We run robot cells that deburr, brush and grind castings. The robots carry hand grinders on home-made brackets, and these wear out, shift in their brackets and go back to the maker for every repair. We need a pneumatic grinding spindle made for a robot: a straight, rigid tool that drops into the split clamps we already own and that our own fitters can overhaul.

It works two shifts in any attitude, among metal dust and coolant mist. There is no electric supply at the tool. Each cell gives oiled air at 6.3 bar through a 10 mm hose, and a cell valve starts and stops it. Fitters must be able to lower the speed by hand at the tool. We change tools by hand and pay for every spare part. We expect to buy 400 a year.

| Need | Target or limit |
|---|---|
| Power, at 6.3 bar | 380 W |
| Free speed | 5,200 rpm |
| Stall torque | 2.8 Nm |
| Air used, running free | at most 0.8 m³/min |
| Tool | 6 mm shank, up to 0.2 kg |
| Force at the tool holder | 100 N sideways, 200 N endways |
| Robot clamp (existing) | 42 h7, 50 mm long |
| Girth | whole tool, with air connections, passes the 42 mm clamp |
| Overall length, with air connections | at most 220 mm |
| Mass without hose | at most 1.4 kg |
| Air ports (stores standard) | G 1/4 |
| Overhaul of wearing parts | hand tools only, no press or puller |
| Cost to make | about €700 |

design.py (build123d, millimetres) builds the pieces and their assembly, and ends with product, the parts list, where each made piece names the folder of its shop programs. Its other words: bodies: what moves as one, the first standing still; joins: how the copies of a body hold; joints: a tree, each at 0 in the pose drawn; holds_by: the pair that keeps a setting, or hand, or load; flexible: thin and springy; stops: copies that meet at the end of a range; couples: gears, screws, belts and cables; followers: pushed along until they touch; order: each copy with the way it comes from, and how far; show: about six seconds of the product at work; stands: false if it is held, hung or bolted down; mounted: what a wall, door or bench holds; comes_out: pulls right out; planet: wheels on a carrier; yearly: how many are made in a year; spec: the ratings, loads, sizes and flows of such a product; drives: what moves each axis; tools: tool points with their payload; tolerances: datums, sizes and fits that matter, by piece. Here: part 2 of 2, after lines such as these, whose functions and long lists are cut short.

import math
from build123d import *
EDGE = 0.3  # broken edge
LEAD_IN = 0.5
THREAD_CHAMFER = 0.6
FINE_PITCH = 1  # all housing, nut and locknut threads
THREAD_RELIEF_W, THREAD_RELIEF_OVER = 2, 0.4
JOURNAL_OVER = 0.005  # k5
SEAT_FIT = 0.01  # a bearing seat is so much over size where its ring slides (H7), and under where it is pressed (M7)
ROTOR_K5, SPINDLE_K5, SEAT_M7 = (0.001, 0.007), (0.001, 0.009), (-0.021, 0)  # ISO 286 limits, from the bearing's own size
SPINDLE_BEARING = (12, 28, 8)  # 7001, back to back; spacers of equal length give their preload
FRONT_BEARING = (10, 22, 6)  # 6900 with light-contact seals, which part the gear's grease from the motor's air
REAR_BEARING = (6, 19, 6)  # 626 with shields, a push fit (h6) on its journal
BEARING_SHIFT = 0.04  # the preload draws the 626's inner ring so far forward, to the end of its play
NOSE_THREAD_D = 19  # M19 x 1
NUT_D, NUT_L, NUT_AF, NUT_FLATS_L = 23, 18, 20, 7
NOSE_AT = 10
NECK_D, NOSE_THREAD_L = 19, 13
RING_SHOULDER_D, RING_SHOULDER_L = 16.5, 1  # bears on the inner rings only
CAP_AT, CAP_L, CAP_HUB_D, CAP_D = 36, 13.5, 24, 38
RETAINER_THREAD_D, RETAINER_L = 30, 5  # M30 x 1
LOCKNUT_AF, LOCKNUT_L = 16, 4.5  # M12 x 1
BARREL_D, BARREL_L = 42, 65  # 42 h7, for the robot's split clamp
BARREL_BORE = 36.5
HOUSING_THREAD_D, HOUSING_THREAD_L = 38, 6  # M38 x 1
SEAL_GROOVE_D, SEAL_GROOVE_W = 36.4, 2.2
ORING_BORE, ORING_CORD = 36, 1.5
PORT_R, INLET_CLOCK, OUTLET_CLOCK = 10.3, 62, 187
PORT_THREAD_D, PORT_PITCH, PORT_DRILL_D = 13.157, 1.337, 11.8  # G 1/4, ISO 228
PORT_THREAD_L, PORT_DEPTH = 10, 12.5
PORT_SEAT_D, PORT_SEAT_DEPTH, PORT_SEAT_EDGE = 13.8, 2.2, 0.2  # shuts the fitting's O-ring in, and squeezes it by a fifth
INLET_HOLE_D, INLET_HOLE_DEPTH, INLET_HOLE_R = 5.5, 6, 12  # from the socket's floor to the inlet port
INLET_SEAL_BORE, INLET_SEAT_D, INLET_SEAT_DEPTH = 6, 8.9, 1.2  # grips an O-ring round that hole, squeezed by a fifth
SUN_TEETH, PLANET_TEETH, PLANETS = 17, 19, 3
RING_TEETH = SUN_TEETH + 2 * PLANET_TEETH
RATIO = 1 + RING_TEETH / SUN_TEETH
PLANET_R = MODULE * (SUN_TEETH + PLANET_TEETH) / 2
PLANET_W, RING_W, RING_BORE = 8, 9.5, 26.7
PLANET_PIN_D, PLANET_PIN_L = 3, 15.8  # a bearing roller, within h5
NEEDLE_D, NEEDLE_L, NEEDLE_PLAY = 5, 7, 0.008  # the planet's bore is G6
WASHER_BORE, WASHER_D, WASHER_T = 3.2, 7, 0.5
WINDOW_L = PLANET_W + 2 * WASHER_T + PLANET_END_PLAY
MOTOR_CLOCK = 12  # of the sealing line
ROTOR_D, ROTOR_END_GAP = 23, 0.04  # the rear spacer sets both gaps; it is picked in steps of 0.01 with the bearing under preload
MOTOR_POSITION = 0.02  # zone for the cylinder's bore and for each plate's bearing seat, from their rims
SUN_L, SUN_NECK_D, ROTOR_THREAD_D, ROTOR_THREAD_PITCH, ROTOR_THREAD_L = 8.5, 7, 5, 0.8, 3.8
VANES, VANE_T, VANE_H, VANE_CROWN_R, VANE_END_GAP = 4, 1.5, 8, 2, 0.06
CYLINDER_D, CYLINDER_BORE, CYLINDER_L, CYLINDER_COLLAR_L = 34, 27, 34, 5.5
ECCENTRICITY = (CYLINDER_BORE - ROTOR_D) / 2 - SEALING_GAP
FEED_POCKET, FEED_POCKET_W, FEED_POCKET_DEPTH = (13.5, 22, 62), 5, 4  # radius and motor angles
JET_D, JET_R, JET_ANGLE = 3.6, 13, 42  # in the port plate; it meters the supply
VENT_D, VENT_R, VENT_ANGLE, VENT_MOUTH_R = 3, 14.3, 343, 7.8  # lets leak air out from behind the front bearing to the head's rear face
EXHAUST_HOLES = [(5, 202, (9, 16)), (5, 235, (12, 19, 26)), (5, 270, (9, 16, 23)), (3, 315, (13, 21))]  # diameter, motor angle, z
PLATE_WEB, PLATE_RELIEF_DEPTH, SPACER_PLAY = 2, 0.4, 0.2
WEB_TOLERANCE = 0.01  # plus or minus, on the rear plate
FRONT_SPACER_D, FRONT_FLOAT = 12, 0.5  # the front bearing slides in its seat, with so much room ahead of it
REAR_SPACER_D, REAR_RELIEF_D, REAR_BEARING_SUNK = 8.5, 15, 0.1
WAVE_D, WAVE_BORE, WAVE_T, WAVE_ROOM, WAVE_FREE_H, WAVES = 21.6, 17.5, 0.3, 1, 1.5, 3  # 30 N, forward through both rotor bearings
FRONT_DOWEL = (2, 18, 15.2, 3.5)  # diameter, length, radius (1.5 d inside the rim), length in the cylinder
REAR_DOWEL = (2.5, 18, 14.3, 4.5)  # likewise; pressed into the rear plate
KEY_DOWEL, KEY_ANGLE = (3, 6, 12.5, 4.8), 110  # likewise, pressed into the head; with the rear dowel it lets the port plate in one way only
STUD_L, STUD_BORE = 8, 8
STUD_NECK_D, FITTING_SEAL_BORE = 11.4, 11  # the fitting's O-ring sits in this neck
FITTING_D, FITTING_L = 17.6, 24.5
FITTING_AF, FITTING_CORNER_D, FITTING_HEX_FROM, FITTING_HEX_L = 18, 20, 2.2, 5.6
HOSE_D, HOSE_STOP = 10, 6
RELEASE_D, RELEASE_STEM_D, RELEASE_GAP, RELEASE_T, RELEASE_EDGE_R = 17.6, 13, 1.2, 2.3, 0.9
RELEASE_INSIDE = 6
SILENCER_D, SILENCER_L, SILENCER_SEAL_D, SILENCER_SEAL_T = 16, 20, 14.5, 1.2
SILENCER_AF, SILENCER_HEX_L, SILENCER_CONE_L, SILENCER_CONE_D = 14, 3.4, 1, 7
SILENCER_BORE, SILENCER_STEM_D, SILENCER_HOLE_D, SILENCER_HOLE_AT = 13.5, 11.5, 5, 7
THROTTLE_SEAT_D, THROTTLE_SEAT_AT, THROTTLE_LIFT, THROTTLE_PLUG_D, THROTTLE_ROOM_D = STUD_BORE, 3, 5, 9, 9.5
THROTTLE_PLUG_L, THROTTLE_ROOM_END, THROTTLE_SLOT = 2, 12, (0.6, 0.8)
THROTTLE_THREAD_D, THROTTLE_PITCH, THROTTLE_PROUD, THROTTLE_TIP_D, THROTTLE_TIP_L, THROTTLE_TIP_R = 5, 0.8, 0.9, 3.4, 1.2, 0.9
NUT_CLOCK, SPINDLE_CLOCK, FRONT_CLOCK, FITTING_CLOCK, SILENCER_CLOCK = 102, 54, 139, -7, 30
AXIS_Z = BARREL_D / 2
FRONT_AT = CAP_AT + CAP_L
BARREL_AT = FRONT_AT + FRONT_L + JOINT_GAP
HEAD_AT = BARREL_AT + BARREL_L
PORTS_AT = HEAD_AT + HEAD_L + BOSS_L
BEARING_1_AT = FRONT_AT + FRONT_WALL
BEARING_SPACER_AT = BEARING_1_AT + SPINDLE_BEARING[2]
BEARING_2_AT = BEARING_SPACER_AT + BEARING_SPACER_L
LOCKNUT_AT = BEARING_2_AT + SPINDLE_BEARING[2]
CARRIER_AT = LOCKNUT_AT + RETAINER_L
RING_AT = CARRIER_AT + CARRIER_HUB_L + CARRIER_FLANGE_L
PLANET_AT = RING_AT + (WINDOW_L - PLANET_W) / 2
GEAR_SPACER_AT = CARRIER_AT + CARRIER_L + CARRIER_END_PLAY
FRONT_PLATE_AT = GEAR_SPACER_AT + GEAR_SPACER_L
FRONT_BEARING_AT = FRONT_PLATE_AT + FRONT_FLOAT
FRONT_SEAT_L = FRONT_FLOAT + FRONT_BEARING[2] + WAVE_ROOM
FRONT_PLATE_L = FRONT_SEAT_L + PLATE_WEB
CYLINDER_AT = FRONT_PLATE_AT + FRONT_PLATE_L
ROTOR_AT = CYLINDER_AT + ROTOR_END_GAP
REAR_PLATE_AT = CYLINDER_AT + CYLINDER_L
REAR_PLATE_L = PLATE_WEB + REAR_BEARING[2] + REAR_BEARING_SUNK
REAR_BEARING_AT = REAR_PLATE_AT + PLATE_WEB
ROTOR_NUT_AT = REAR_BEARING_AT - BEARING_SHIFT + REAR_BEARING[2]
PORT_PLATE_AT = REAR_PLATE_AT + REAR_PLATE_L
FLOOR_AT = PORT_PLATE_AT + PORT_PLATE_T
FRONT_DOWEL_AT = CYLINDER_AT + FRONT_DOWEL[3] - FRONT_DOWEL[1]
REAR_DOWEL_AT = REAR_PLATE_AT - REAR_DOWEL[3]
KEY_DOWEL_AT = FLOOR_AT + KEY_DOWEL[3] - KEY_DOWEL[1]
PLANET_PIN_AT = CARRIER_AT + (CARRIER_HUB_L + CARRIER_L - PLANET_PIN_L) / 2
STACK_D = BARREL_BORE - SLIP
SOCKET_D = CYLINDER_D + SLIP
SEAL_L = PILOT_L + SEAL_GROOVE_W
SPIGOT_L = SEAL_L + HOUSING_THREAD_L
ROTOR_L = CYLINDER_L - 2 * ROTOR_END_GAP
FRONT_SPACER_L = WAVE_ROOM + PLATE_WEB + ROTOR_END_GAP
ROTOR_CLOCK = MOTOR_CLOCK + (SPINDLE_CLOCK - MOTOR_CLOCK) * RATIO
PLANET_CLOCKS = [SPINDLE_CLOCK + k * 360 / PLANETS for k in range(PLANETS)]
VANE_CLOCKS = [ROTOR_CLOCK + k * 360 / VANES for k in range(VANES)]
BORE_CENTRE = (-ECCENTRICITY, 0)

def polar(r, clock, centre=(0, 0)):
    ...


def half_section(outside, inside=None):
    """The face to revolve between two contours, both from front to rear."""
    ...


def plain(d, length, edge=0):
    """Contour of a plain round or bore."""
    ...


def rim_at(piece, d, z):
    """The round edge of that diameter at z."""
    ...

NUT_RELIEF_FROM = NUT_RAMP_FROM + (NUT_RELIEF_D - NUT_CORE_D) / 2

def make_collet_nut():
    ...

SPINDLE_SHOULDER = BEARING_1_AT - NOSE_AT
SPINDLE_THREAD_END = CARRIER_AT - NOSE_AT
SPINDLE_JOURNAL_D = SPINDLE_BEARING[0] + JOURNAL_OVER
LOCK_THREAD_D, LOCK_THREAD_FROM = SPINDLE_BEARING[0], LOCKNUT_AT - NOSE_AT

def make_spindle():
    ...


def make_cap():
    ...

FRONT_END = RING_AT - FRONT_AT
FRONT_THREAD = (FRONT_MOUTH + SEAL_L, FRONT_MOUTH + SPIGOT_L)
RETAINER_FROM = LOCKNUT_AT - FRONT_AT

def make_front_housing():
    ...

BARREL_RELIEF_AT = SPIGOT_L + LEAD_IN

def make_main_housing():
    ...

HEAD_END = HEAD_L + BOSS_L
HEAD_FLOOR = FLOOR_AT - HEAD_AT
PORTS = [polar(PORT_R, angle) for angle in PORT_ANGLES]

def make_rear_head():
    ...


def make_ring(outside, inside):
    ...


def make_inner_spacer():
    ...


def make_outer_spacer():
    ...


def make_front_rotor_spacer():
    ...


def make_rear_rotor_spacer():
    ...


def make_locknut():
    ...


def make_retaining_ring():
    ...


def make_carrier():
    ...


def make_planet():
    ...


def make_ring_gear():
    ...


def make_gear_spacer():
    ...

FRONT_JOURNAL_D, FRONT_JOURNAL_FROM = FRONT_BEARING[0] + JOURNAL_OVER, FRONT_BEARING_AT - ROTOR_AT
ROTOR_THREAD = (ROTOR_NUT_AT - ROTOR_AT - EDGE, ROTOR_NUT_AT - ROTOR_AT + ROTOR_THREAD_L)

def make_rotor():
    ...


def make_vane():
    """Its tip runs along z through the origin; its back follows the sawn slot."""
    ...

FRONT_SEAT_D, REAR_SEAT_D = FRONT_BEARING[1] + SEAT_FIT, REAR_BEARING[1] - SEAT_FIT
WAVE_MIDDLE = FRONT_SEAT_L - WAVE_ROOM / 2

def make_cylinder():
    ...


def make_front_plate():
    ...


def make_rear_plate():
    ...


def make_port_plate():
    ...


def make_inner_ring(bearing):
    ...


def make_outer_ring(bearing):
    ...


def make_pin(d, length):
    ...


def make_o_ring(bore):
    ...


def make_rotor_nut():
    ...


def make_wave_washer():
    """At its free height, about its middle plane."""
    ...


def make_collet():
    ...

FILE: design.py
def make_fitting():
    outside = [(PORT_THREAD_D, -STUD_L, THREAD_CHAMFER), (PORT_THREAD_D, -PORT_SEAT_DEPTH), (STUD_NECK_D, -PORT_SEAT_DEPTH), (STUD_NECK_D, 0),
               (FITTING_D, 0, EDGE), (FITTING_D, FITTING_L, EDGE)]
    inside = [(STUD_BORE, -STUD_L), (STUD_BORE, HOSE_STOP), (HOSE_D, HOSE_STOP), (HOSE_D, FITTING_L - RELEASE_INSIDE - RELEASE_GAP),
              (RELEASE_STEM_D, FITTING_L - RELEASE_INSIDE - RELEASE_GAP), (RELEASE_STEM_D, FITTING_L)]
    with BuildPart() as fitting:
        with BuildSketch(Plane.XY.offset(FITTING_HEX_FROM)):
            RegularPolygon(FITTING_AF / 2, 6, major_radius=False)
            Circle(RELEASE_STEM_D / 2, mode=Mode.SUBTRACT)
        extrude(amount=FITTING_HEX_L)
        corners = [(FITTING_CORNER_D, z, EDGE) for z in (FITTING_HEX_FROM, FITTING_HEX_FROM + FITTING_HEX_L)]
        revolve(half_section(corners), Axis.Z, mode=Mode.INTERSECT)
        revolve(half_section(outside, inside), Axis.Z)
    return fitting.part


def make_release_ring():
    end = RELEASE_GAP + RELEASE_T
    outside = [(RELEASE_STEM_D, -RELEASE_INSIDE), (RELEASE_STEM_D, RELEASE_GAP), (RELEASE_D, RELEASE_GAP), (RELEASE_D, end)]
    with BuildPart() as ring:
        revolve(half_section(outside, [(HOSE_D, -RELEASE_INSIDE), (HOSE_D, end, LEAD_IN)]), Axis.Z)
        fillet(ring.edges().filter_by(GeomType.CIRCLE).group_by(SortBy.RADIUS)[-1], RELEASE_EDGE_R)
    return ring.part


SILENCER_HEX_FROM = SILENCER_SEAL_T + SILENCER_L
SILENCER_END = SILENCER_HEX_FROM + SILENCER_HEX_L + SILENCER_CONE_L


def make_silencer_body():
    hex_to = SILENCER_HEX_FROM + SILENCER_HEX_L
    outside = [(PORT_THREAD_D, -STUD_L, THREAD_CHAMFER), (PORT_THREAD_D, THROTTLE_SEAT_AT), (SILENCER_STEM_D, THROTTLE_SEAT_AT),
               (SILENCER_STEM_D, SILENCER_HEX_FROM), (SILENCER_D, SILENCER_HEX_FROM), (SILENCER_D, hex_to), (SILENCER_CONE_D, SILENCER_END)]
    inside = [(STUD_BORE, -STUD_L), (THROTTLE_SEAT_D, THROTTLE_SEAT_AT), (THROTTLE_ROOM_D, THROTTLE_SEAT_AT),
              (THROTTLE_ROOM_D, THROTTLE_ROOM_END), (THROTTLE_THREAD_D, THROTTLE_ROOM_END), (THROTTLE_THREAD_D, SILENCER_END)]
    with BuildPart() as body:
        revolve(half_section(outside, inside), Axis.Z)
        with BuildSketch(Plane.XY.offset(SILENCER_HEX_FROM)):
            Circle(SILENCER_D)
            RegularPolygon(SILENCER_AF / 2, 6, major_radius=False, mode=Mode.SUBTRACT)
        extrude(amount=SILENCER_HEX_L + SILENCER_CONE_L, mode=Mode.SUBTRACT)
        with Locations(*[Plane((0, 0, SILENCER_HOLE_AT), z_dir=way) for way in ((1, 0, 0), (0, 1, 0))]):
            Hole(SILENCER_HOLE_D / 2)
    return body.part


def make_silencer_sleeve():
    seat = THROTTLE_SEAT_AT - SILENCER_SEAL_T
    return make_ring(plain(SILENCER_D, SILENCER_L, EDGE), [(PORT_THREAD_D, 0), (PORT_THREAD_D, seat), (SILENCER_BORE, seat), (SILENCER_BORE, SILENCER_L)])


def make_throttle_needle():
    plug, shoulder = THROTTLE_SEAT_AT + THROTTLE_LIFT, SILENCER_END + THROTTLE_PROUD
    outside = [(THROTTLE_PLUG_D, plug), (THROTTLE_PLUG_D, plug + THROTTLE_PLUG_L), (THROTTLE_THREAD_D, plug + THROTTLE_PLUG_L), (THROTTLE_THREAD_D, shoulder, EDGE),
               (THROTTLE_TIP_D, shoulder), (THROTTLE_TIP_D, shoulder + THROTTLE_TIP_L)]
    with BuildPart() as needle:
        revolve(half_section(outside), Axis.Z)
        fillet(rim_at(needle, *outside[-1]), THROTTLE_TIP_R)
        with Locations((0, 0, shoulder + THROTTLE_TIP_L)):
            Box(THROTTLE_THREAD_D, THROTTLE_SLOT[0], 2 * THROTTLE_SLOT[1], mode=Mode.SUBTRACT)
    return needle.part


# ---- Places
def at(station, clock=0, r=0, turn=None):
    """On the axis, or r off it toward that clock angle; the piece's +x points to the clock angle turn."""
    on_axis = Location(Plane((station, 0, AXIS_Z), x_dir=(0, -1, 0), z_dir=(1, 0, 0)))
    return on_axis * Pos(*polar(r, clock)) * Rot(0, 0, -(clock if turn is None else turn))


def spot(station, clock=0, r=0):
    return list(at(station, clock, r).position)


def outward(clock):
    return [0, -math.cos(math.radians(clock)), math.sin(math.radians(clock))]


def planet_turn(clock):
    """How a planet stands when it has rolled along the ring to that clock angle."""
    return clock - (clock - MOTOR_CLOCK) * RING_TEETH / PLANET_TEETH


def vane_reach(clock):
    """Radius of a vane's tip where it touches the bore."""
    along, across = polar(ECCENTRICITY, clock - MOTOR_CLOCK)
    return math.sqrt((CYLINDER_BORE / 2 - VANE_CROWN_R) ** 2 - across ** 2) - along + VANE_CROWN_R


if __name__ == "__main__":
    inner_ring, outer_ring = make_inner_ring(SPINDLE_BEARING), make_outer_ring(SPINDLE_BEARING)
    planet, vane, o_ring = make_planet(), make_vane(), make_o_ring(ORING_BORE)
    planet_pin = make_pin(PLANET_PIN_D, PLANET_PIN_L)
    needle_cage = make_ring(plain(NEEDLE_D, NEEDLE_L), plain(PLANET_PIN_D, NEEDLE_L))
    washer = make_ring(plain(WASHER_D, WASHER_T), plain(WASHER_BORE, WASHER_T))
    silencer_seal = make_ring(plain(SILENCER_SEAL_D, SILENCER_SEAL_T), plain(PORT_THREAD_D, SILENCER_SEAL_T))
    assembly = Compound(children=[
        at(BARREL_AT) * make_main_housing(),  # Main housing-1
        at(FRONT_AT, FRONT_CLOCK) * make_front_housing(),  # Front housing-1
        at(HEAD_AT, MOTOR_CLOCK) * make_rear_head(),  # Rear head-1
        at(CAP_AT) * make_cap(),  # Cap-1
        *[at(x) * o_ring for x in (BARREL_AT + SEAL_L - SEAL_GROOVE_W / 2, HEAD_AT - SEAL_L + SEAL_GROOVE_W / 2)],  # O-ring
        at(NOSE_AT, SPINDLE_CLOCK) * make_spindle(),  # Spindle-1
        at(0, NUT_CLOCK) * make_collet_nut(),  # Collet nut-1
        at(0, NUT_CLOCK) * make_collet(),  # Collet-1
        *[at(x) * inner_ring for x in (BEARING_1_AT, BEARING_2_AT)],  # Spindle bearing inner
        *[at(x) * outer_ring for x in (BEARING_1_AT, BEARING_2_AT)],  # Spindle bearing outer
        at(BEARING_SPACER_AT) * make_inner_spacer(),  # Inner spacer-1
        at(BEARING_SPACER_AT) * make_outer_spacer(),  # Outer spacer-1
        at(LOCKNUT_AT) * make_locknut(),  # Locknut-1
        at(LOCKNUT_AT) * make_retaining_ring(),  # Retaining ring-1
        at(CARRIER_AT, SPINDLE_CLOCK) * make_carrier(),  # Carrier-1
        *[at(PLANET_PIN_AT, clock, PLANET_R) * planet_pin for clock in PLANET_CLOCKS],  # Planet pin
        *[at(PLANET_AT, clock, PLANET_R, planet_turn(clock)) * planet for clock in PLANET_CLOCKS],  # Planet
        *[at(PLANET_AT + (PLANET_W - NEEDLE_L) / 2, clock, PLANET_R) * needle_cage for clock in PLANET_CLOCKS],  # Needle cage
        *[at(x, clock, PLANET_R) * washer for clock in PLANET_CLOCKS for x in (RING_AT, RING_AT + WINDOW_L - WASHER_T)],  # Planet washer
        at(RING_AT, MOTOR_CLOCK) * make_ring_gear(),  # Ring gear-1
        at(GEAR_SPACER_AT, MOTOR_CLOCK) * make_gear_spacer(),  # Gear spacer-1
        at(FRONT_DOWEL_AT, MOTOR_CLOCK, FRONT_DOWEL[2]) * make_pin(*FRONT_DOWEL[:2]),  # Front dowel-1
        at(FRONT_PLATE_AT, MOTOR_CLOCK) * make_front_plate(),  # Front plate-1
        at(FRONT_BEARING_AT) * make_inner_ring(FRONT_BEARING),  # Front bearing inner-1
        at(FRONT_BEARING_AT) * make_outer_ring(FRONT_BEARING),  # Front bearing outer-1
        at(FRONT_PLATE_AT + WAVE_MIDDLE, MOTOR_CLOCK + VENT_ANGLE + 180 / WAVES) * make_wave_washer(),  # Wave washer-1
        at(ROTOR_AT - FRONT_SPACER_L) * make_front_rotor_spacer(),  # Front rotor spacer-1
        at(CYLINDER_AT, MOTOR_CLOCK) * make_cylinder(),  # Cylinder-1
        at(ROTOR_AT, ROTOR_CLOCK) * make_rotor(),  # Rotor-1
        *[at(CYLINDER_AT + CYLINDER_L / 2, clock, vane_reach(clock)) * vane for clock in VANE_CLOCKS],  # Vane
        at(ROTOR_AT + ROTOR_L) * make_rear_rotor_spacer(),  # Rear rotor spacer-1
        at(REAR_PLATE_AT, MOTOR_CLOCK) * make_rear_plate(),  # Rear plate-1
        at(REAR_BEARING_AT - BEARING_SHIFT) * make_inner_ring(REAR_BEARING),  # Rear bearing inner-1
        at(REAR_BEARING_AT) * make_outer_ring(REAR_BEARING),  # Rear bearing outer-1
        at(ROTOR_NUT_AT) * make_rotor_nut(),  # Rotor nut-1
        at(REAR_DOWEL_AT, MOTOR_CLOCK, REAR_DOWEL[2]) * make_pin(*REAR_DOWEL[:2]),  # Rear dowel-1
        at(KEY_DOWEL_AT, MOTOR_CLOCK + KEY_ANGLE, KEY_DOWEL[2]) * make_pin(*KEY_DOWEL[:2]),  # Key dowel-1
        at(PORT_PLATE_AT, MOTOR_CLOCK) * make_port_plate(),  # Port plate-1
        at(FLOOR_AT + INLET_SEAT_DEPTH / 2, MOTOR_CLOCK + JET_ANGLE, INLET_HOLE_R) * make_o_ring(INLET_SEAL_BORE),  # Inlet seal-1
        at(PORTS_AT, INLET_CLOCK, PORT_R, FITTING_CLOCK) * make_fitting(),  # Inlet fitting-1
        at(PORTS_AT - PORT_SEAT_DEPTH / 2, INLET_CLOCK, PORT_R) * make_o_ring(FITTING_SEAL_BORE),  # Fitting seal-1
        at(PORTS_AT + FITTING_L, INLET_CLOCK, PORT_R) * make_release_ring(),  # Release ring-1
        at(PORTS_AT, OUTLET_CLOCK, PORT_R, SILENCER_CLOCK) * make_silencer_body(),  # Silencer body-1
        at(PORTS_AT, OUTLET_CLOCK, PORT_R) * silencer_seal,  # Silencer seal-1
        at(PORTS_AT + SILENCER_SEAL_T, OUTLET_CLOCK, PORT_R) * make_silencer_sleeve(),  # Silencer sleeve-1
        at(PORTS_AT, OUTLET_CLOCK, PORT_R) * make_throttle_needle(),  # Throttle needle-1
    ])


def thread(male, d, start, end, pitch=FINE_PITCH, centre=(0, 0)):
    return {"male": male, "d": d, "pitch": pitch, "from": [*centre, start], "to": [*centre, end]}


def made(folder, material, finish, *threads):
    return {"folder": folder, "material": material, "finish": finish, **({"threads": list(threads)} if threads else {})}


def held(d, z, size, centre=(0, 0), **more):
    """The round face of that diameter at z, with its band."""
    return {"at": [*centre, z], "d": d, "size": size, **more}


def band(limits, drawn_over):
    """The limits of a fit, from the size as drawn."""
    return [round(limit - drawn_over, 3) for limit in limits]


def put(way, travel, *copies):
    return {"put": list(copies), "from": way, "travel": travel}


FRONT, REAR = [-1, 0, 0], [1, 0, 0]
STAINLESS, SPINDLE_STEEL, SHEET_STEEL = "stainless steel 303", "stainless steel 420", "stainless steel 304"
GEAR_STEEL, ALLOY_STEEL, BEARING_STEEL = "case-hardening steel 16MnCr5", "alloy steel 42CrMo4", "bearing steel 100Cr6"
BRONZE, LAMINATE, NITRILE = "phosphor bronze", "phenolic laminate", "rubber NBR"
SPINDLE_BEARING_NAME = "angular contact ball bearing 7001 with gap seals, matched for light preload, 12 x 28 x 8"
FITTING_NAME = "push-in fitting G1/4 for 10 mm air hose, with an O-ring in its thread's neck, 16 bar"
SILENCER_NAME = "full-bore exhaust throttle valve G1/4 with porous sintered silencer"
GENERAL_TOLERANCE = "ISO 2768-mK"
THROTTLE_SHUT = 360 * THROTTLE_LIFT / THROTTLE_PITCH
SUPPLY_BAR, FREE_RPM, STALL_TORQUE = 6.3, 5200, 2.8  # 380 W at half the free speed and half the stall torque
VENT_BAR = 0.3  # behind the front bearing's seal, at 35 l/min of leak air
PLANET_NUMBERS, VANE_NUMBERS = range(1, PLANETS + 1), range(1, VANES + 1)

# Supply: oiled air at 6.3 bar, 0.71 m3/min, through a 10 x 8 hose from the cell's venting 3/2 valve, which starts and stops it.
# Air way: fitting, inlet hole, jet, window, feed pockets, vane chambers, exhaust holes, channel, gate, duct, throttle. Nothing is electric.
# There is no governor: jet and gate hold the free speed to 5,200 rpm with the outlet open or piped away, and the throttle only lowers it.
# What leaks past the front plate leaves by the vent, so the gear room stays without pressure. It takes 1.8 g of EP lithium grease, NLGI 1.
# Tightening, Nm: rotor nut 3, locknut 10, retaining ring 15, rear head and front housing 30 (5 kN on the motor), collet nut 20.
# The head has no flats: it is held by two plugs in its ports. For new vanes and grease, nose and barrel are unscrewed, and the motor lifts
# out of the head. With the rotor nut off, rear plate and cylinder draw off to the rear; both bearings stay where they were pressed.
product = {
    "name": "Pneumatic robot grinding spindle, 380 W, 5,200 rpm",
    "yearly": 400,
    "pieces": {
        "Main housing": made("main_housing", STAINLESS, "stainless steel",
                             thread(False, HOUSING_THREAD_D, SEAL_L, BARREL_RELIEF_AT),
                             thread(False, HOUSING_THREAD_D, BARREL_L - SEAL_L, BARREL_L - BARREL_RELIEF_AT)),
        "Front housing": made("front_housing", STAINLESS, "stainless steel",
                              thread(True, HOUSING_THREAD_D, *FRONT_THREAD), thread(False, RETAINER_THREAD_D, FRONT_END, RETAINER_FROM)),
        "Rear head": made("rear_head", STAINLESS, "stainless steel", thread(True, HOUSING_THREAD_D, -SEAL_L, -SPIGOT_L),
                          *[thread(False, PORT_THREAD_D, HEAD_END - sunk, HEAD_END - PORT_THREAD_L, PORT_PITCH, port)
                            for port, sunk in zip(PORTS, (PORT_SEAT_DEPTH, 0))]),
        "Cap": made("cap", NITRILE, "black rubber"),
        "Spindle": made("spindle", SPINDLE_STEEL, "stainless steel",
                        thread(True, NOSE_THREAD_D, 0, NOSE_THREAD_L), thread(True, LOCK_THREAD_D, LOCK_THREAD_FROM, SPINDLE_THREAD_END)),
        "Collet nut": made("collet_nut", ALLOY_STEEL, "blackened steel", thread(False, NOSE_THREAD_D, NUT_L, NUT_RELIEF_FROM + THREAD_RELIEF_W)),
        "Inner spacer": made("inner_spacer", BEARING_STEEL, "steel"),
        "Outer spacer": made("outer_spacer", BEARING_STEEL, "steel"),
        "Locknut": made("locknut", ALLOY_STEEL, "steel", thread(False, LOCK_THREAD_D, 0, LOCKNUT_L)),
        "Retaining ring": made("retaining_ring", ALLOY_STEEL, "steel", thread(True, RETAINER_THREAD_D, 0, RETAINER_L)),
        "Carrier": made("carrier", ALLOY_STEEL, "steel"),
        "Planet": made("planet", GEAR_STEEL, "steel"),
        "Ring gear": made("ring_gear", ALLOY_STEEL, "steel"),
        "Gear spacer": made("gear_spacer", BRONZE, "bronze"),
        "Front plate": made("front_plate", BRONZE, "bronze"),
        "Rear plate": made("rear_plate", BRONZE, "bronze"),
        "Cylinder": made("cylinder", GEAR_STEEL, "steel"),
        "Rotor": made("rotor", GEAR_STEEL, "steel", thread(True, ROTOR_THREAD_D, *ROTOR_THREAD, ROTOR_THREAD_PITCH)),
        "Vane": made("vane", LAMINATE, "brown plastic"),
        "Front rotor spacer": made("front_rotor_spacer", ALLOY_STEEL, "steel"),
        "Rear rotor spacer": made("rear_rotor_spacer", ALLOY_STEEL, "steel"),
        "Port plate": made("port_plate", SHEET_STEEL, "stainless steel"),
        "Collet": {"bought": "spring collet ISO 15488 size 16 (ER16), 6 mm", "material": "spring steel", "finish": "steel", "grams": 21},
        "Spindle bearing inner": {"bought": SPINDLE_BEARING_NAME, "material": BEARING_STEEL, "finish": "steel", "grams": 7},
        "Spindle bearing outer": {"bought": SPINDLE_BEARING_NAME, "material": BEARING_STEEL, "finish": "steel", "grams": 14},
        "Front bearing inner": {"bought": "BEARING 6900"},
        "Front bearing outer": {"bought": "BEARING 6900"},
        "Rear bearing inner": {"bought": "BEARING 626"},
        "Rear bearing outer": {"bought": "BEARING 626"},
        "Needle cage": {"bought": "needle roller bearing cage K 3 x 5 x 7", "material": BEARING_STEEL, "finish": "steel", "grams": 0.3},
        "Planet pin": {"bought": "hardened ground needle roller ISO 3096 3 x 15.8, grade G2, 0 to -0.002", "material": BEARING_STEEL, "finish": "steel", "grams": 0.9},
        "Planet washer": {"bought": "ISO7089 M3", "finish": "steel"},  # hardened, class 300 HV, unplated
        "Front dowel": {"bought": "ISO2338 2x18"},
        "Rear dowel": {"bought": "ISO2338 2.5x18"},
        "Key dowel": {"bought": "ISO2338 3x6"},
        "Rotor nut": {"bought": "ISO4035 M5"},
        "Wave washer": {"bought": "wave spring washer for 22 mm bearing seats", "material": "spring steel", "finish": "blackened steel", "grams": 0.3, "flexible": True},
        "O-ring": {"bought": "ORING 36x1.5", "material": NITRILE},
        "Inlet seal": {"bought": "ORING 6x1.5", "material": NITRILE},
        "Fitting seal": {"bought": "ORING 11x1.5", "material": NITRILE},
        "Inlet fitting": {"bought": FITTING_NAME, "material": "brass CW617N", "finish": "nickel", "grams": 36,
                          "threads": [thread(True, PORT_THREAD_D, -PORT_SEAT_DEPTH, -STUD_L, PORT_PITCH)]},
        "Release ring": {"bought": FITTING_NAME, "material": "acetal (POM)", "finish": "black plastic", "grams": 1},
        "Silencer body": {"bought": SILENCER_NAME, "material": "brass CW617N", "finish": "nickel", "grams": 22,
                          "threads": [thread(True, PORT_THREAD_D, 0, -STUD_L, PORT_PITCH),
                                      thread(False, THROTTLE_THREAD_D, SILENCER_END, THROTTLE_ROOM_END, THROTTLE_PITCH)]},
        "Silencer seal": {"bought": SILENCER_NAME, "material": "PA6", "finish": "black plastic", "grams": 0.1},
        "Silencer sleeve": {"bought": SILENCER_NAME, "material": "sintered stainless steel", "finish": "sintered stainless steel", "grams": 7},
        "Throttle needle": {"bought": SILENCER_NAME, "material": "brass CW617N", "finish": "nickel", "grams": 4,
                            "threads": [thread(True, THROTTLE_THREAD_D, SILENCER_END + THROTTLE_PROUD, THROTTLE_SEAT_AT + THROTTLE_LIFT + THROTTLE_PLUG_L, THROTTLE_PITCH)]},
    },
    "bodies": {
        "frame": ["Main housing-1"],
        # The carrier is keyed by the hexagon and floats within its play, and the washers turn freely
        "spindle": ["Spindle-1", "Spindle bearing inner-1", "Spindle bearing inner-2", "Inner spacer-1", "Locknut-1", "Carrier-1",
                    *[f"Planet pin-{k}" for k in PLANET_NUMBERS], *[f"Planet washer-{k}" for k in range(1, 2 * PLANETS + 1)]],
        "rotor": ["Rotor-1", "Front bearing inner-1", "Rear bearing inner-1", "Front rotor spacer-1", "Rear rotor spacer-1", "Rotor nut-1"],
        **{f"planet {k}": [f"Planet-{k}", f"Needle cage-{k}"] for k in PLANET_NUMBERS},
        **{f"vane {k}": [f"Vane-{k}"] for k in VANE_NUMBERS},
        "nut": ["Collet nut-1", "Collet-1"],  # the collet goes in and out with the nut but need not turn with it
        "needle": ["Throttle needle-1"],
        "release ring": ["Release ring-1"],
    },
    "joins": [
        ["Cap-1", "Front housing-1", "snap"],
        ["Collet-1", "Collet nut-1", "snap"],
        ["Front bearing inner-1", "Rotor-1", "press"],
        ["Rear bearing outer-1", "Rear plate-1", "press"],
        ["Rear dowel-1", "Rear plate-1", "press"],
        ["Key dowel-1", "Rear head-1", "press"],
        *[[f"Planet pin-{k}", "Carrier-1", "press"] for k in PLANET_NUMBERS],
        ["Rotor nut-1", "Rotor-1", "glue"],
        ["Locknut-1", "Spindle-1", "glue"],
        ["Retaining ring-1", "Front housing-1", "glue"],
        ["Front housing-1", "Main housing-1", "glue"],
        ["Rear head-1", "Main housing-1", "glue"],
    ],
    "joints": [
        {"name": "spindle", "type": "hinge", "on": "frame", "moves": "spindle", "at": spot(BEARING_SPACER_AT), "axis": FRONT},
        {"name": "rotor", "type": "hinge", "on": "frame", "moves": "rotor", "at": spot(ROTOR_AT), "axis": FRONT},
        *[{"name": f"planet {k}", "type": "hinge", "on": "spindle", "moves": f"planet {k}", "at": spot(PLANET_AT + PLANET_W / 2, clock, PLANET_R), "axis": FRONT}
          for k, clock in zip(PLANET_NUMBERS, PLANET_CLOCKS)],
        *[{"name": f"vane {k}", "type": "slide", "on": "rotor", "moves": f"vane {k}", "at": spot(CYLINDER_AT + CYLINDER_L / 2, clock, ROTOR_D / 2),
           "axis": outward(clock), "range": [CYLINDER_BORE / 2 + side * ECCENTRICITY - vane_reach(clock) for side in (-1, 1)],
           "holds_by": "load"}
          for k, clock in zip(VANE_NUMBERS, VANE_CLOCKS)],
        {"name": "collet nut", "type": "screw", "on": "spindle", "moves": "nut", "at": spot(NOSE_AT), "axis": FRONT, "pitch": FINE_PITCH,
         "range": [0, 360 * (NUT_L - NOSE_AT) / FINE_PITCH], "comes_out": True},
        {"name": "throttle", "type": "screw", "on": "frame", "moves": "needle", "at": spot(PORTS_AT + SILENCER_HEX_FROM, OUTLET_CLOCK, PORT_R),
         "axis": FRONT, "pitch": THROTTLE_PITCH, "range": [0, THROTTLE_SHUT]},
        {"name": "hose release", "type": "slide", "on": "frame", "moves": "release ring", "at": spot(PORTS_AT + FITTING_L, INLET_CLOCK, PORT_R),
         "axis": FRONT, "range": [0, RELEASE_GAP]},
    ],
    # The nut stops at 0 on a 6 mm shank. On a thinner one, or empty, the collet springs shut and the nut goes three turns further
    "stops": [{"joint": "collet nut", "at": 0, "between": ["Collet-1", "Spindle-1"]},
              {"joint": "throttle", "at": THROTTLE_SHUT, "between": ["Throttle needle-1", "Silencer body-1"]}],
    "couples": [
        {"follows": "rotor", "drive": "spindle", "ratio": RATIO, "between": ["Rotor-1", "Planet-1"], "planet": True},
        *[{"follows": f"planet {k}", "drive": "spindle", "ratio": -RING_TEETH / PLANET_TEETH, "between": [f"Planet-{k}", "Ring gear-1"], "planet": True}
          for k in PLANET_NUMBERS],
    ],
    # Air from the groove in the rear plate, and then their own spin, press the vanes on the bore.
    "followers": [{"joint": f"vane {k}", "between": [f"Vane-{k}", "Cylinder-1"], "toward": 1} for k in VANE_NUMBERS],
    # The vanes drive the rotor, and the gear the spindle. Rated is the torque at half speed, peak the torque at stall.
    "drives": [{"joint": "spindle", "by": ["Cylinder-1", "Rotor-1"], "rated": STALL_TORQUE / 2, "peak": STALL_TORQUE, "speed": FREE_RPM * 360 / 60}],
    "tools": [{"on": "Collet-1", "at": spot(0), "payload_kg": 0.2}],

    "order": [
        {"group": "rear end", "steps": [
            {"put": ["Rear plate-1"]},
            put(FRONT, 20, "Rear dowel-1"),
            put(REAR, 15, "Rear bearing inner-1", "Rear bearing outer-1"),
        ]},
        {"group": "motor", "steps": [
            {"put": ["Rotor-1"]},
            *[put(outward(clock), 12, f"Vane-{k}") for k, clock in zip(VANE_NUMBERS, VANE_CLOCKS)],
            put(REAR, 15, "Rear rotor spacer-1"),
            put(REAR, 20, "@rear end"),
            put(REAR, 10, "Rotor nut-1"),
            put(FRONT, 60, "Cylinder-1"),
            put(FRONT, 25, "Front plate-1"),
            put(FRONT, 25, "Front dowel-1"),
            put(FRONT, 25, "Front rotor spacer-1"),
            put(FRONT, 25, "Wave washer-1"),
            put(FRONT, 25, "Front bearing inner-1", "Front bearing outer-1"),
        ]},
        *[{"group": f"planet set {k}", "steps": [{"put": [f"Planet-{k}"]}, put(REAR, 10, f"Needle cage-{k}")]} for k in PLANET_NUMBERS],
        {"group": "carrier", "steps": [
            {"put": ["Carrier-1"]},
            *[step for k, clock in zip(PLANET_NUMBERS, PLANET_CLOCKS) for step in (
                put(outward(clock), 12, f"Planet washer-{2 * k - 1}", f"Planet washer-{2 * k}"),
                put(outward(clock), 12, f"@planet set {k}"),
                put(REAR, 18, f"Planet pin-{k}"))],
        ]},
        {"group": "nose", "steps": [
            {"put": ["Front housing-1"]},
            put(REAR, 35, "Spindle bearing inner-1", "Spindle bearing outer-1"),
            put(REAR, 30, "Outer spacer-1"),
            put(REAR, 30, "Inner spacer-1"),
            put(REAR, 25, "Spindle bearing inner-2", "Spindle bearing outer-2"),
            put(REAR, 15, "Retaining ring-1"),
            put(FRONT, 40, "Spindle-1"),
            put(REAR, 15, "Locknut-1"),
            put(REAR, 30, "O-ring-1"),
        ]},
        {"group": "chuck", "steps": [{"put": ["Collet nut-1"]}, put(REAR, 20, "Collet-1")]},
        {"group": "inlet", "steps": [{"put": ["Inlet fitting-1", "Release ring-1"]}, put(FRONT, 10, "Fitting seal-1")]},
        {"put": ["Rear head-1"]},  # socket up: all that follows, as far as the nose, is lowered into it
        put(FRONT, 35, "Key dowel-1"),
        put(FRONT, 12, "O-ring-2"),
        put(FRONT, 30, "Inlet seal-1"),
        put(FRONT, 30, "Port plate-1"),
        put(FRONT, 35, "@motor"),
        put(FRONT, 55, "Main housing-1"),
        put(FRONT, 35, "Gear spacer-1"),
        put(FRONT, 30, "Ring gear-1"),
        put(FRONT, 30, "@carrier"),
        put(FRONT, 30, "@nose"),
        put(FRONT, 45, "Cap-1"),
        put(FRONT, 20, "@chuck"),
        put(REAR, 12, "@inlet"),
        put(REAR, 40, "Silencer body-1", "Silencer seal-1", "Silencer sleeve-1", "Throttle needle-1"),
    ],
    "show": [
        {"move": {"collet nut": 720}, "seconds": 1},
        {"move": {"collet nut": 0}, "seconds": 1},
        {"move": {"spindle": 1440}, "seconds": 4, "steady": True},
    ],
    # The rear plate's web, from its ground running face to the floor of the bearing seat, places the rotor between the plates.
    # Barrel and head centre the plates and the cylinder; their play, with drum, bore and bearing seats, sets the sealing gap.
    "tolerances": {
        "Main housing": {"general": GENERAL_TOLERANCE, "features": [held(BARREL_D, BARREL_L / 2, "h7"), held(BARREL_BORE, BARREL_L / 2, "JS7")]},
        "Rear head": {"general": GENERAL_TOLERANCE, "features": [held(SOCKET_D, HEAD_FLOOR / 2, "JS7")]},
        "Spindle": {"general": GENERAL_TOLERANCE,
                    "datums": [[0, (SPINDLE_JOURNAL_D + RING_SHOULDER_D) / 4, SPINDLE_SHOULDER], [0, SPINDLE_JOURNAL_D / 2, BEARING_SPACER_AT - NOSE_AT]],
                    "features": [held(SPINDLE_JOURNAL_D, BEARING_SPACER_AT - NOSE_AT, band(SPINDLE_K5, JOURNAL_OVER))]},
        "Rotor": {"general": GENERAL_TOLERANCE,
                  "datums": [[0, (FRONT_JOURNAL_D + FRONT_SPACER_D) / 4, 0], [0, FRONT_JOURNAL_D / 2, FRONT_JOURNAL_FROM / 2]],
                  "features": [held(FRONT_JOURNAL_D, FRONT_JOURNAL_FROM / 2, band(ROTOR_K5, JOURNAL_OVER)), held(ROTOR_D, ROTOR_L / 2, "h6")]},
        "Cylinder": {"general": GENERAL_TOLERANCE, "features": [held(CYLINDER_BORE, CYLINDER_L / 2, "H6", BORE_CENTRE, position=MOTOR_POSITION)]},
        "Front plate": {"general": GENERAL_TOLERANCE,
                        "features": [held(STACK_D, FRONT_PLATE_L / 2, "h7"), held(FRONT_SEAT_D, FRONT_SEAT_L / 2, "H7", position=MOTOR_POSITION)]},
        "Rear plate": {"general": GENERAL_TOLERANCE,
                       "datums": [[-ROTOR_D / 2, 0, 0], [REAR_SEAT_D / 2, 0, REAR_PLATE_L / 2]],
                       "features": [{"at": [(REAR_RELIEF_D + REAR_SEAT_D) / 4, 0, PLATE_WEB], "place": WEB_TOLERANCE},
                                    held(CYLINDER_D, REAR_PLATE_L / 2, "h7"),
                                    held(REAR_SEAT_D, REAR_PLATE_L / 2, band(SEAT_M7, -SEAT_FIT), position=MOTOR_POSITION)]},
    },
    "stands": False,
    "mounted": ["Main housing-1"],
    "spec": {
        "size": [PORTS_AT + FITTING_L + RELEASE_GAP + RELEASE_T, BARREL_D, BARREL_D],
        "grams": 1220,  # without hoses
        "mates": [["Rear head-1", "G1/4"]],
        "loads": [{"on": "Collet-1", "newtons": 100, "way": [0, 0, 1]}, {"on": "Collet-1", "newtons": 200, "way": REAR},
                  {"joint": "spindle", "newton_metres": STALL_TORQUE}, {"joint": "collet nut", "newton_metres": 20},
                  {"in": "Rear head-1", "bar": SUPPLY_BAR}],
        "flows": [  # the vanes part the supply from the exhaust, which sees the full pressure only with the throttle shut
            {"of": "air", "bar": SUPPLY_BAR, "in": spot(PORTS_AT + FITTING_L, INLET_CLOCK, PORT_R),
             "out": spot(CYLINDER_AT + FEED_POCKET_DEPTH / 2, MOTOR_CLOCK + FEED_POCKET[2], FEED_POCKET[0])},
            {"of": "air", "bar": SUPPLY_BAR, "in": spot(CYLINDER_AT + CYLINDER_L / 2, MOTOR_CLOCK + EXHAUST_HOLES[0][1], CYLINDER_BORE / 2),
             "out": spot(PORTS_AT + SILENCER_HOLE_AT, OUTLET_CLOCK, PORT_R + THROTTLE_ROOM_D / 2 + 0.5),
             "open": {"throttle": 0}, "shut": {"throttle": THROTTLE_SHUT}},
            {"of": "air", "bar": VENT_BAR, "in": spot(FRONT_PLATE_AT + WAVE_MIDDLE, MOTOR_CLOCK + VENT_ANGLE, VENT_MOUTH_R),
             "out": spot(PORTS_AT - VENT_D, MOTOR_CLOCK + VENT_ANGLE, VENT_R)},
        ],
    },
}
